Hi, we're setting up to supply LED makers with a 6 inch sapphire wafer. They grow gallium nitride on one face, make the diodes in that film, then thin the wafer from behind to about 80 µm and break it into chips. Some will also use it as a carrier and line up marks by looking through it, so at least 75% of visible light has to pass. Plan on 120,000 a year. It's a mid-priced product: cost matters, but a wafer that cracks in the reactor ruins an expensive run.

It has to fit the tools they already have. Outline to SEMI HB1: 150 ±0.2 mm diameter, with one 47.5 ±2.5 mm flat that marks the crystal's a-plane within 0.3°. Pockets are 150.3 to 151.5 mm when cold, and the graphite ones go up to 1,100 °C with the wafer in them. Cassette slots are 1.5 to 1.9 mm wide at the bottom, and the bottoms are 151 to 153.5 mm apart. Leave the robots at least 0.3 mm of play across the slot. Keep 25 wafers under 2 kg. Vacuum chucks pull on the fully supported back with up to 1 bar.

People will mishandle it, so it should survive a 100 N thumb press (say a 10 mm patch) in the middle while it rests on its rim. The growth face has to be good to within 2 mm of the edge, with roughness under 0.5 nm Ra, and bow as delivered under 20 µm. It'll see hydrogen and ammonia when hot, chlorine and boron trichloride plasma, oxygen plasma, hot sulphuric acid, dilute hydrofluoric acid, and vacuum down to a millionth of a millibar.

# The design

## What the tools fix and what is left to choose

The customers' tools settle the outline: a 150 mm circle with one flat. A 47.5 mm chord puts the flat √(75² − 23.75²) = 71.14 mm from the centre, so the wafer measures 146.14 mm from the flat to the opposite rim.

That leaves the thickness, the edge, the finish of the back and the tilt of the crystal. Three cases drive the thickness and the edge:

- **Thumb press:** 100 N at the centre, with support only at the rim. This is the worst bending case in the brief. A chuck pulls harder, but it supports the whole back.
- **Growth:** the film pulls on one face and bows the wafer. For a given film, the bow falls with the square of the thickness.
- **Handling:** the wafer must slide into a 1.5 mm slot without catching or chipping.

## Thickness: thumb against slot

The standard sapphire thicknesses are 1.0 and 1.3 mm. I also weigh 0.675 mm, the usual thickness of a 150 mm silicon wafer, because it would save crystal.

For a disc resting on its rim, the stress under a central load is 3F/(2πt²) × [(1 + ν) ln(a/r) + 1]. With F = 100 N, a = 75 mm, r = 5 mm and ν = 0.25, that is 209 MPa at 1 mm. I take 400 MPa as the bending strength of polished sapphire.

| Thickness | Thumb stress | Play in 1.5 mm slot | 25 wafers | Bow from the same film | Verdict |
|---|---|---|---|---|---|
| 0.675 mm | 460 MPa | 0.83 mm | 1.18 kg | 2.2 times | breaks |
| 1.0 mm | 209 MPa | 0.50 mm | 1.74 kg | 1 | chosen |
| 1.3 mm | 124 MPa | 0.20 mm | 2.27 kg | 0.6 times | too tight and too heavy |

The 1.3 mm wafer is the stiffest, but it misses both the slot play and the mass limit. It also gives the customer 1.22 mm to grind away before reaching 80 µm, against 0.92 mm. I choose 1.0 mm and hold it to ±0.020 mm.

## An edge that doesn't start cracks

Sapphire is hard and brittle, and a square corner chips when it knocks a slot or a pocket wall. There are two ways to remove that corner:

- **Full round:** a 0.5 mm radius leaves no straight wall, so the rim meets pockets and locating pins on a thin line.
- **Two chamfers:** 0.2 mm at 45° on each face leaves a cylindrical land 1.0 − 2 × 0.2 = 0.6 mm high.

I take the chamfers. They run round the arc and along the flat, and they use only 0.2 mm of the 2 mm border that the film can spare.

The flat meets the arc at an obtuse corner of about 162°. A 2 mm radius blends each end, so the grinding wheel follows a smooth convex outline. The blends shorten the straight part of the flat to 46.8 mm, still inside the 45 to 50 mm that the aligners accept.

## Two polished faces

The standard has a lapped back, which would be cheaper. It scatters light, though, and the carrier users need to see through the wafer. The back is also the face in tension under the thumb, where scratches cost strength. Both faces are therefore polished.

No coating is needed. With a refractive index of 1.77, each face reflects (0.77/2.77)² = 7.7%. Counting the repeated reflections, (1 − 0.077)/(1 + 0.077) = 86% passes.

## Crystal tilt for the film

The faces lie close to the c-plane, on which gallium nitride grows in line with the crystal. A face exactly on that plane has no regular steps to guide the film. I tilt the lattice 0.2° toward the m-axis. With atomic steps 0.22 nm high, that spaces them 0.22/tan 0.2° = 63 nm apart. The tilt is set when the crystal is sliced and doesn't change the shape.

## From crystal to wafer

| Piece | Count | Material | Process |
|---|---|---|---|
| Wafer | 1 | crystal sapphire | sliced from a grown core, ground, edged, annealed, lapped, polished and cleaned |

Every shaping step is abrasive. The work runs in this order:

1. **Core and flat.** The core is oriented by X-ray, drilled out and ground to a round with one flat along its whole length. One grinding set-up thus serves many wafers, which needs a constant outline.
2. **Slicing.** A diamond multi-wire saw cuts slices 1.30 mm thick, which needs parallel faces.
3. **Face grinding.** Coarse and fine wheels bring the slice to 1.12 and then 1.06 mm. They take equal amounts from both sides to limit bow.
4. **Edging.** A formed wheel cuts the chamfers 0.23 mm wide. Later steps take 0.03 mm off each face, which leaves 0.20 mm.
5. **Annealing.** This relieves grinding stress before the final finish.
6. **Lapping and polishing.** Fine diamond takes the wafer to 1.02 mm, and colloidal silica to 1.00 mm.

Polishing is slow: I estimate 3 to 5 hours a run. At 120,000 a year, or about 330 a day, four runs a day need room for some 83 wafers at once. That calls for batch machines that polish both faces.

Nothing is bought in and nothing is joined. The finished wafer is washed, inspected, packed in its cassette with a data sheet that states its limits of use, and later laid in a pocket with its growth face up. It has no recess or joint to hold slurry or trap gas.

## Hot pockets

Cold, the largest wafer has 150.3 − 150.2 = 0.1 mm of play in the smallest pocket. Heating by 1,080 K changes that, because sapphire grows more than graphite. I take 8 and 4.5 millionths per kelvin:

- The largest wafer reaches 150.2 × 1.00864 = 151.50 mm.
- The smallest pocket reaches 150.3 × 1.00486 = 151.03 mm, so the wafer jams.
- A pocket of 150.9 mm reaches 151.63 mm and leaves 0.13 mm.

Even a wafer at the bottom of its diameter tolerance would jam in the smallest pocket, so the cure lies in the pocket. Graphite pockets that measure under 150.9 mm cold must be opened out and recoated so that they finish at that size, or replaced, before they take this wafer; that cost falls on the LED makers.

## Check against the brief

| Target | Verdict |
|---|---|
| Diameter 150 ±0.2 mm, one flat of 47.5 ±2.5 mm | met: 150 mm; 47.5 mm chord, 46.8 mm straight |
| Flat on the a-plane within 0.3° | to be tested by X-ray |
| Pockets of 150.3 to 151.5 mm, cold | met: 0.1 mm of play or more |
| The same pockets at 1,100 °C | missed below about 150.8 mm |
| No cracking in the reactor | not shown: besides the wider pockets, the stress from uneven heating and the film has to be worked out against sapphire's hot strength, then tried in growth runs |
| Cassette slots, 0.3 mm of play | met: 1.5 − 1.02 − 0.02 for bow = 0.46 mm; 0.8 mm between the slot bottoms |
| 25 wafers under 2 kg | met: 17.53 cm³ × 3.98 g/cm³ = 70 g each, 1.74 kg |
| 100 N thumb press | met by calculation: 218 MPa at 0.98 mm thick, against 400 MPa |
| 1 bar on a chuck | met with the back fully supported: 1 bar presses at 0.1 MPa, with no span to bend across |
| 75% of visible light | met: 86% |
| Growth face good to 2 mm from the edge | chamfer leaves 1.8 mm to spare; film to be tested |
| Roughness under 0.5 nm, bow under 20 µm | to be tested |
| Gases, plasmas, acids and vacuum | to be tested; boron trichloride plasma slowly etches bare sapphire |
| 120,000 a year | to be tested on the polishing line |
| Mid-priced | not costed |

These weak spots aren't settled. Before release, each LED maker has to confirm that its chucks, pocket floors, carriers and handling allow for them:

- **It is no full-size vacuum window.** With 1 bar across an unsupported 150 mm span, the stress is 1.22 × 0.1 × 75² = 686 MPa. The data sheet limits openings beneath it to 55 mm, where the stress is 1.22 × 0.1 × 27.5² = 92 MPa. That is under a quarter of the strength, the usual margin for a brittle window that could burst.
- **Round chucks show at the flat.** The flat part of the back ends 70.94 mm from the centre there, so a round chuck wider than about 142 mm needs a matching flat.
- **Heat bows it at any thickness.** If 1.5 kW crosses the wafer during growth, I estimate 10 K between the faces and about 0.2 mm of bow. The pocket floor has to allow for that.
- **Thinning sharpens the edge.** At 80 µm the cut lies within the 0.2 mm front chamfer and leaves a 45° feather edge, which needs a carrier behind it. The edge can cut, so the data sheet calls for a carrier that reaches past the rim all round, and the thinned wafer must go from it straight onto framed tape, without being held by hand.
- **The faces look alike.** Nothing marks the growth face, so its place in the cassette has to identify it.

The model that follows is the wafer alone, without the wider pockets. Those stay open: each LED maker has to measure its graphite pockets cold and agree to have the small ones opened out or replaced. Until all of a maker's graphite pockets measure at least 150.9 mm cold, they hold up the wafer's release for growth there. For thinning it is released only on the carrier that the data sheet calls for, while the limit on openings matters only where a tool has one.

design.py (build123d, millimetres) builds the pieces and their assembly, and ends with product, the parts list, where each made piece names the folder of its shop programs. Its other words: bodies: what moves as one, the first standing still; order: each copy with the way it comes from, and how far; yearly: how many are made in a year; spec: the ratings, loads, sizes and flows of such a product.

FILE: design.py
"""Sapphire wafer, 150 mm: one crystal, one orientation flat, polished on both faces."""
from math import sqrt

from build123d import *


# Rim, flat and back mate with 150 mm pockets, cassettes and chucks (sizes of SEMI HB1, sapphire wafers).
# That standard has a lapped back; this wafer's back is polished.
DIAMETER = 150
THICKNESS = 1.0  # the thinner of the two standard thicknesses
FLAT_LENGTH = 47.5  # standard primary flat on the crystal's a-plane: the chord, before its ends are blended
CHAMFER = 0.2  # at 45 degrees on both faces, against chipping
CORNER_RADIUS = 2  # blends each end of the flat into the rim

RADIUS = DIAMETER / 2
FLAT_X = sqrt(RADIUS**2 - (FLAT_LENGTH / 2) ** 2)  # centre to flat


def make_wafer():
    """The back lies on z = 0, the growth face is up, and the flat faces +x."""
    with BuildPart() as wafer:
        with BuildSketch() as outline:
            Circle(RADIUS)
            split(bisect_by=Plane.YZ.offset(FLAT_X), keep=Keep.BOTTOM)
            fillet(outline.vertices(), CORNER_RADIUS)
        extrude(amount=THICKNESS)
        chamfer(wafer.faces().filter_by(Axis.Z).edges(), CHAMFER)
    return wafer.part


if __name__ == "__main__":
    assembly = Compound(children=[
        Location((0, 0, 0)) * make_wafer(),  # Wafer-1
    ])

product = {
    "name": "Sapphire wafer, 150 mm",
    "yearly": 120000,
    "pieces": {"Wafer": {
        "folder": "wafer",
        "material": "crystal sapphire",  # its faces lie 0.2 degrees off the c-plane, toward m
        "finish": "clear",  # the faces are polished and uncoated; rim and chamfers are ground matt
    }},
    "bodies": {"wafer": ["Wafer-1"]},
    "order": [{"put": ["Wafer-1"]}],
    "spec": {
        "size": [round(RADIUS + FLAT_X, 2), DIAMETER, THICKNESS],
        "grams": 70,
        "wafer": DIAMETER,
        "mates": [["Wafer-1", f"wafer {DIAMETER}"]],  # with sapphire's thickness and flat, not silicon's 0.675 and 57.5
        "vacuum": ["Wafer-1"],  # it lies in the vacuum or on a chuck, and is no wall or window against 1 bar
        "mbar": 1e-6,  # all round it, in metal deposition
        "wetted": ["Wafer-1"],
        "meets": ["H2", "NH3", "Cl2", "BCl3", "O2 plasma", "H2SO4", "HF"],  # in separate steps; the HF is dilute and cold
        "range_c": [20, 1100],  # up to the growth of gallium nitride
    },
}
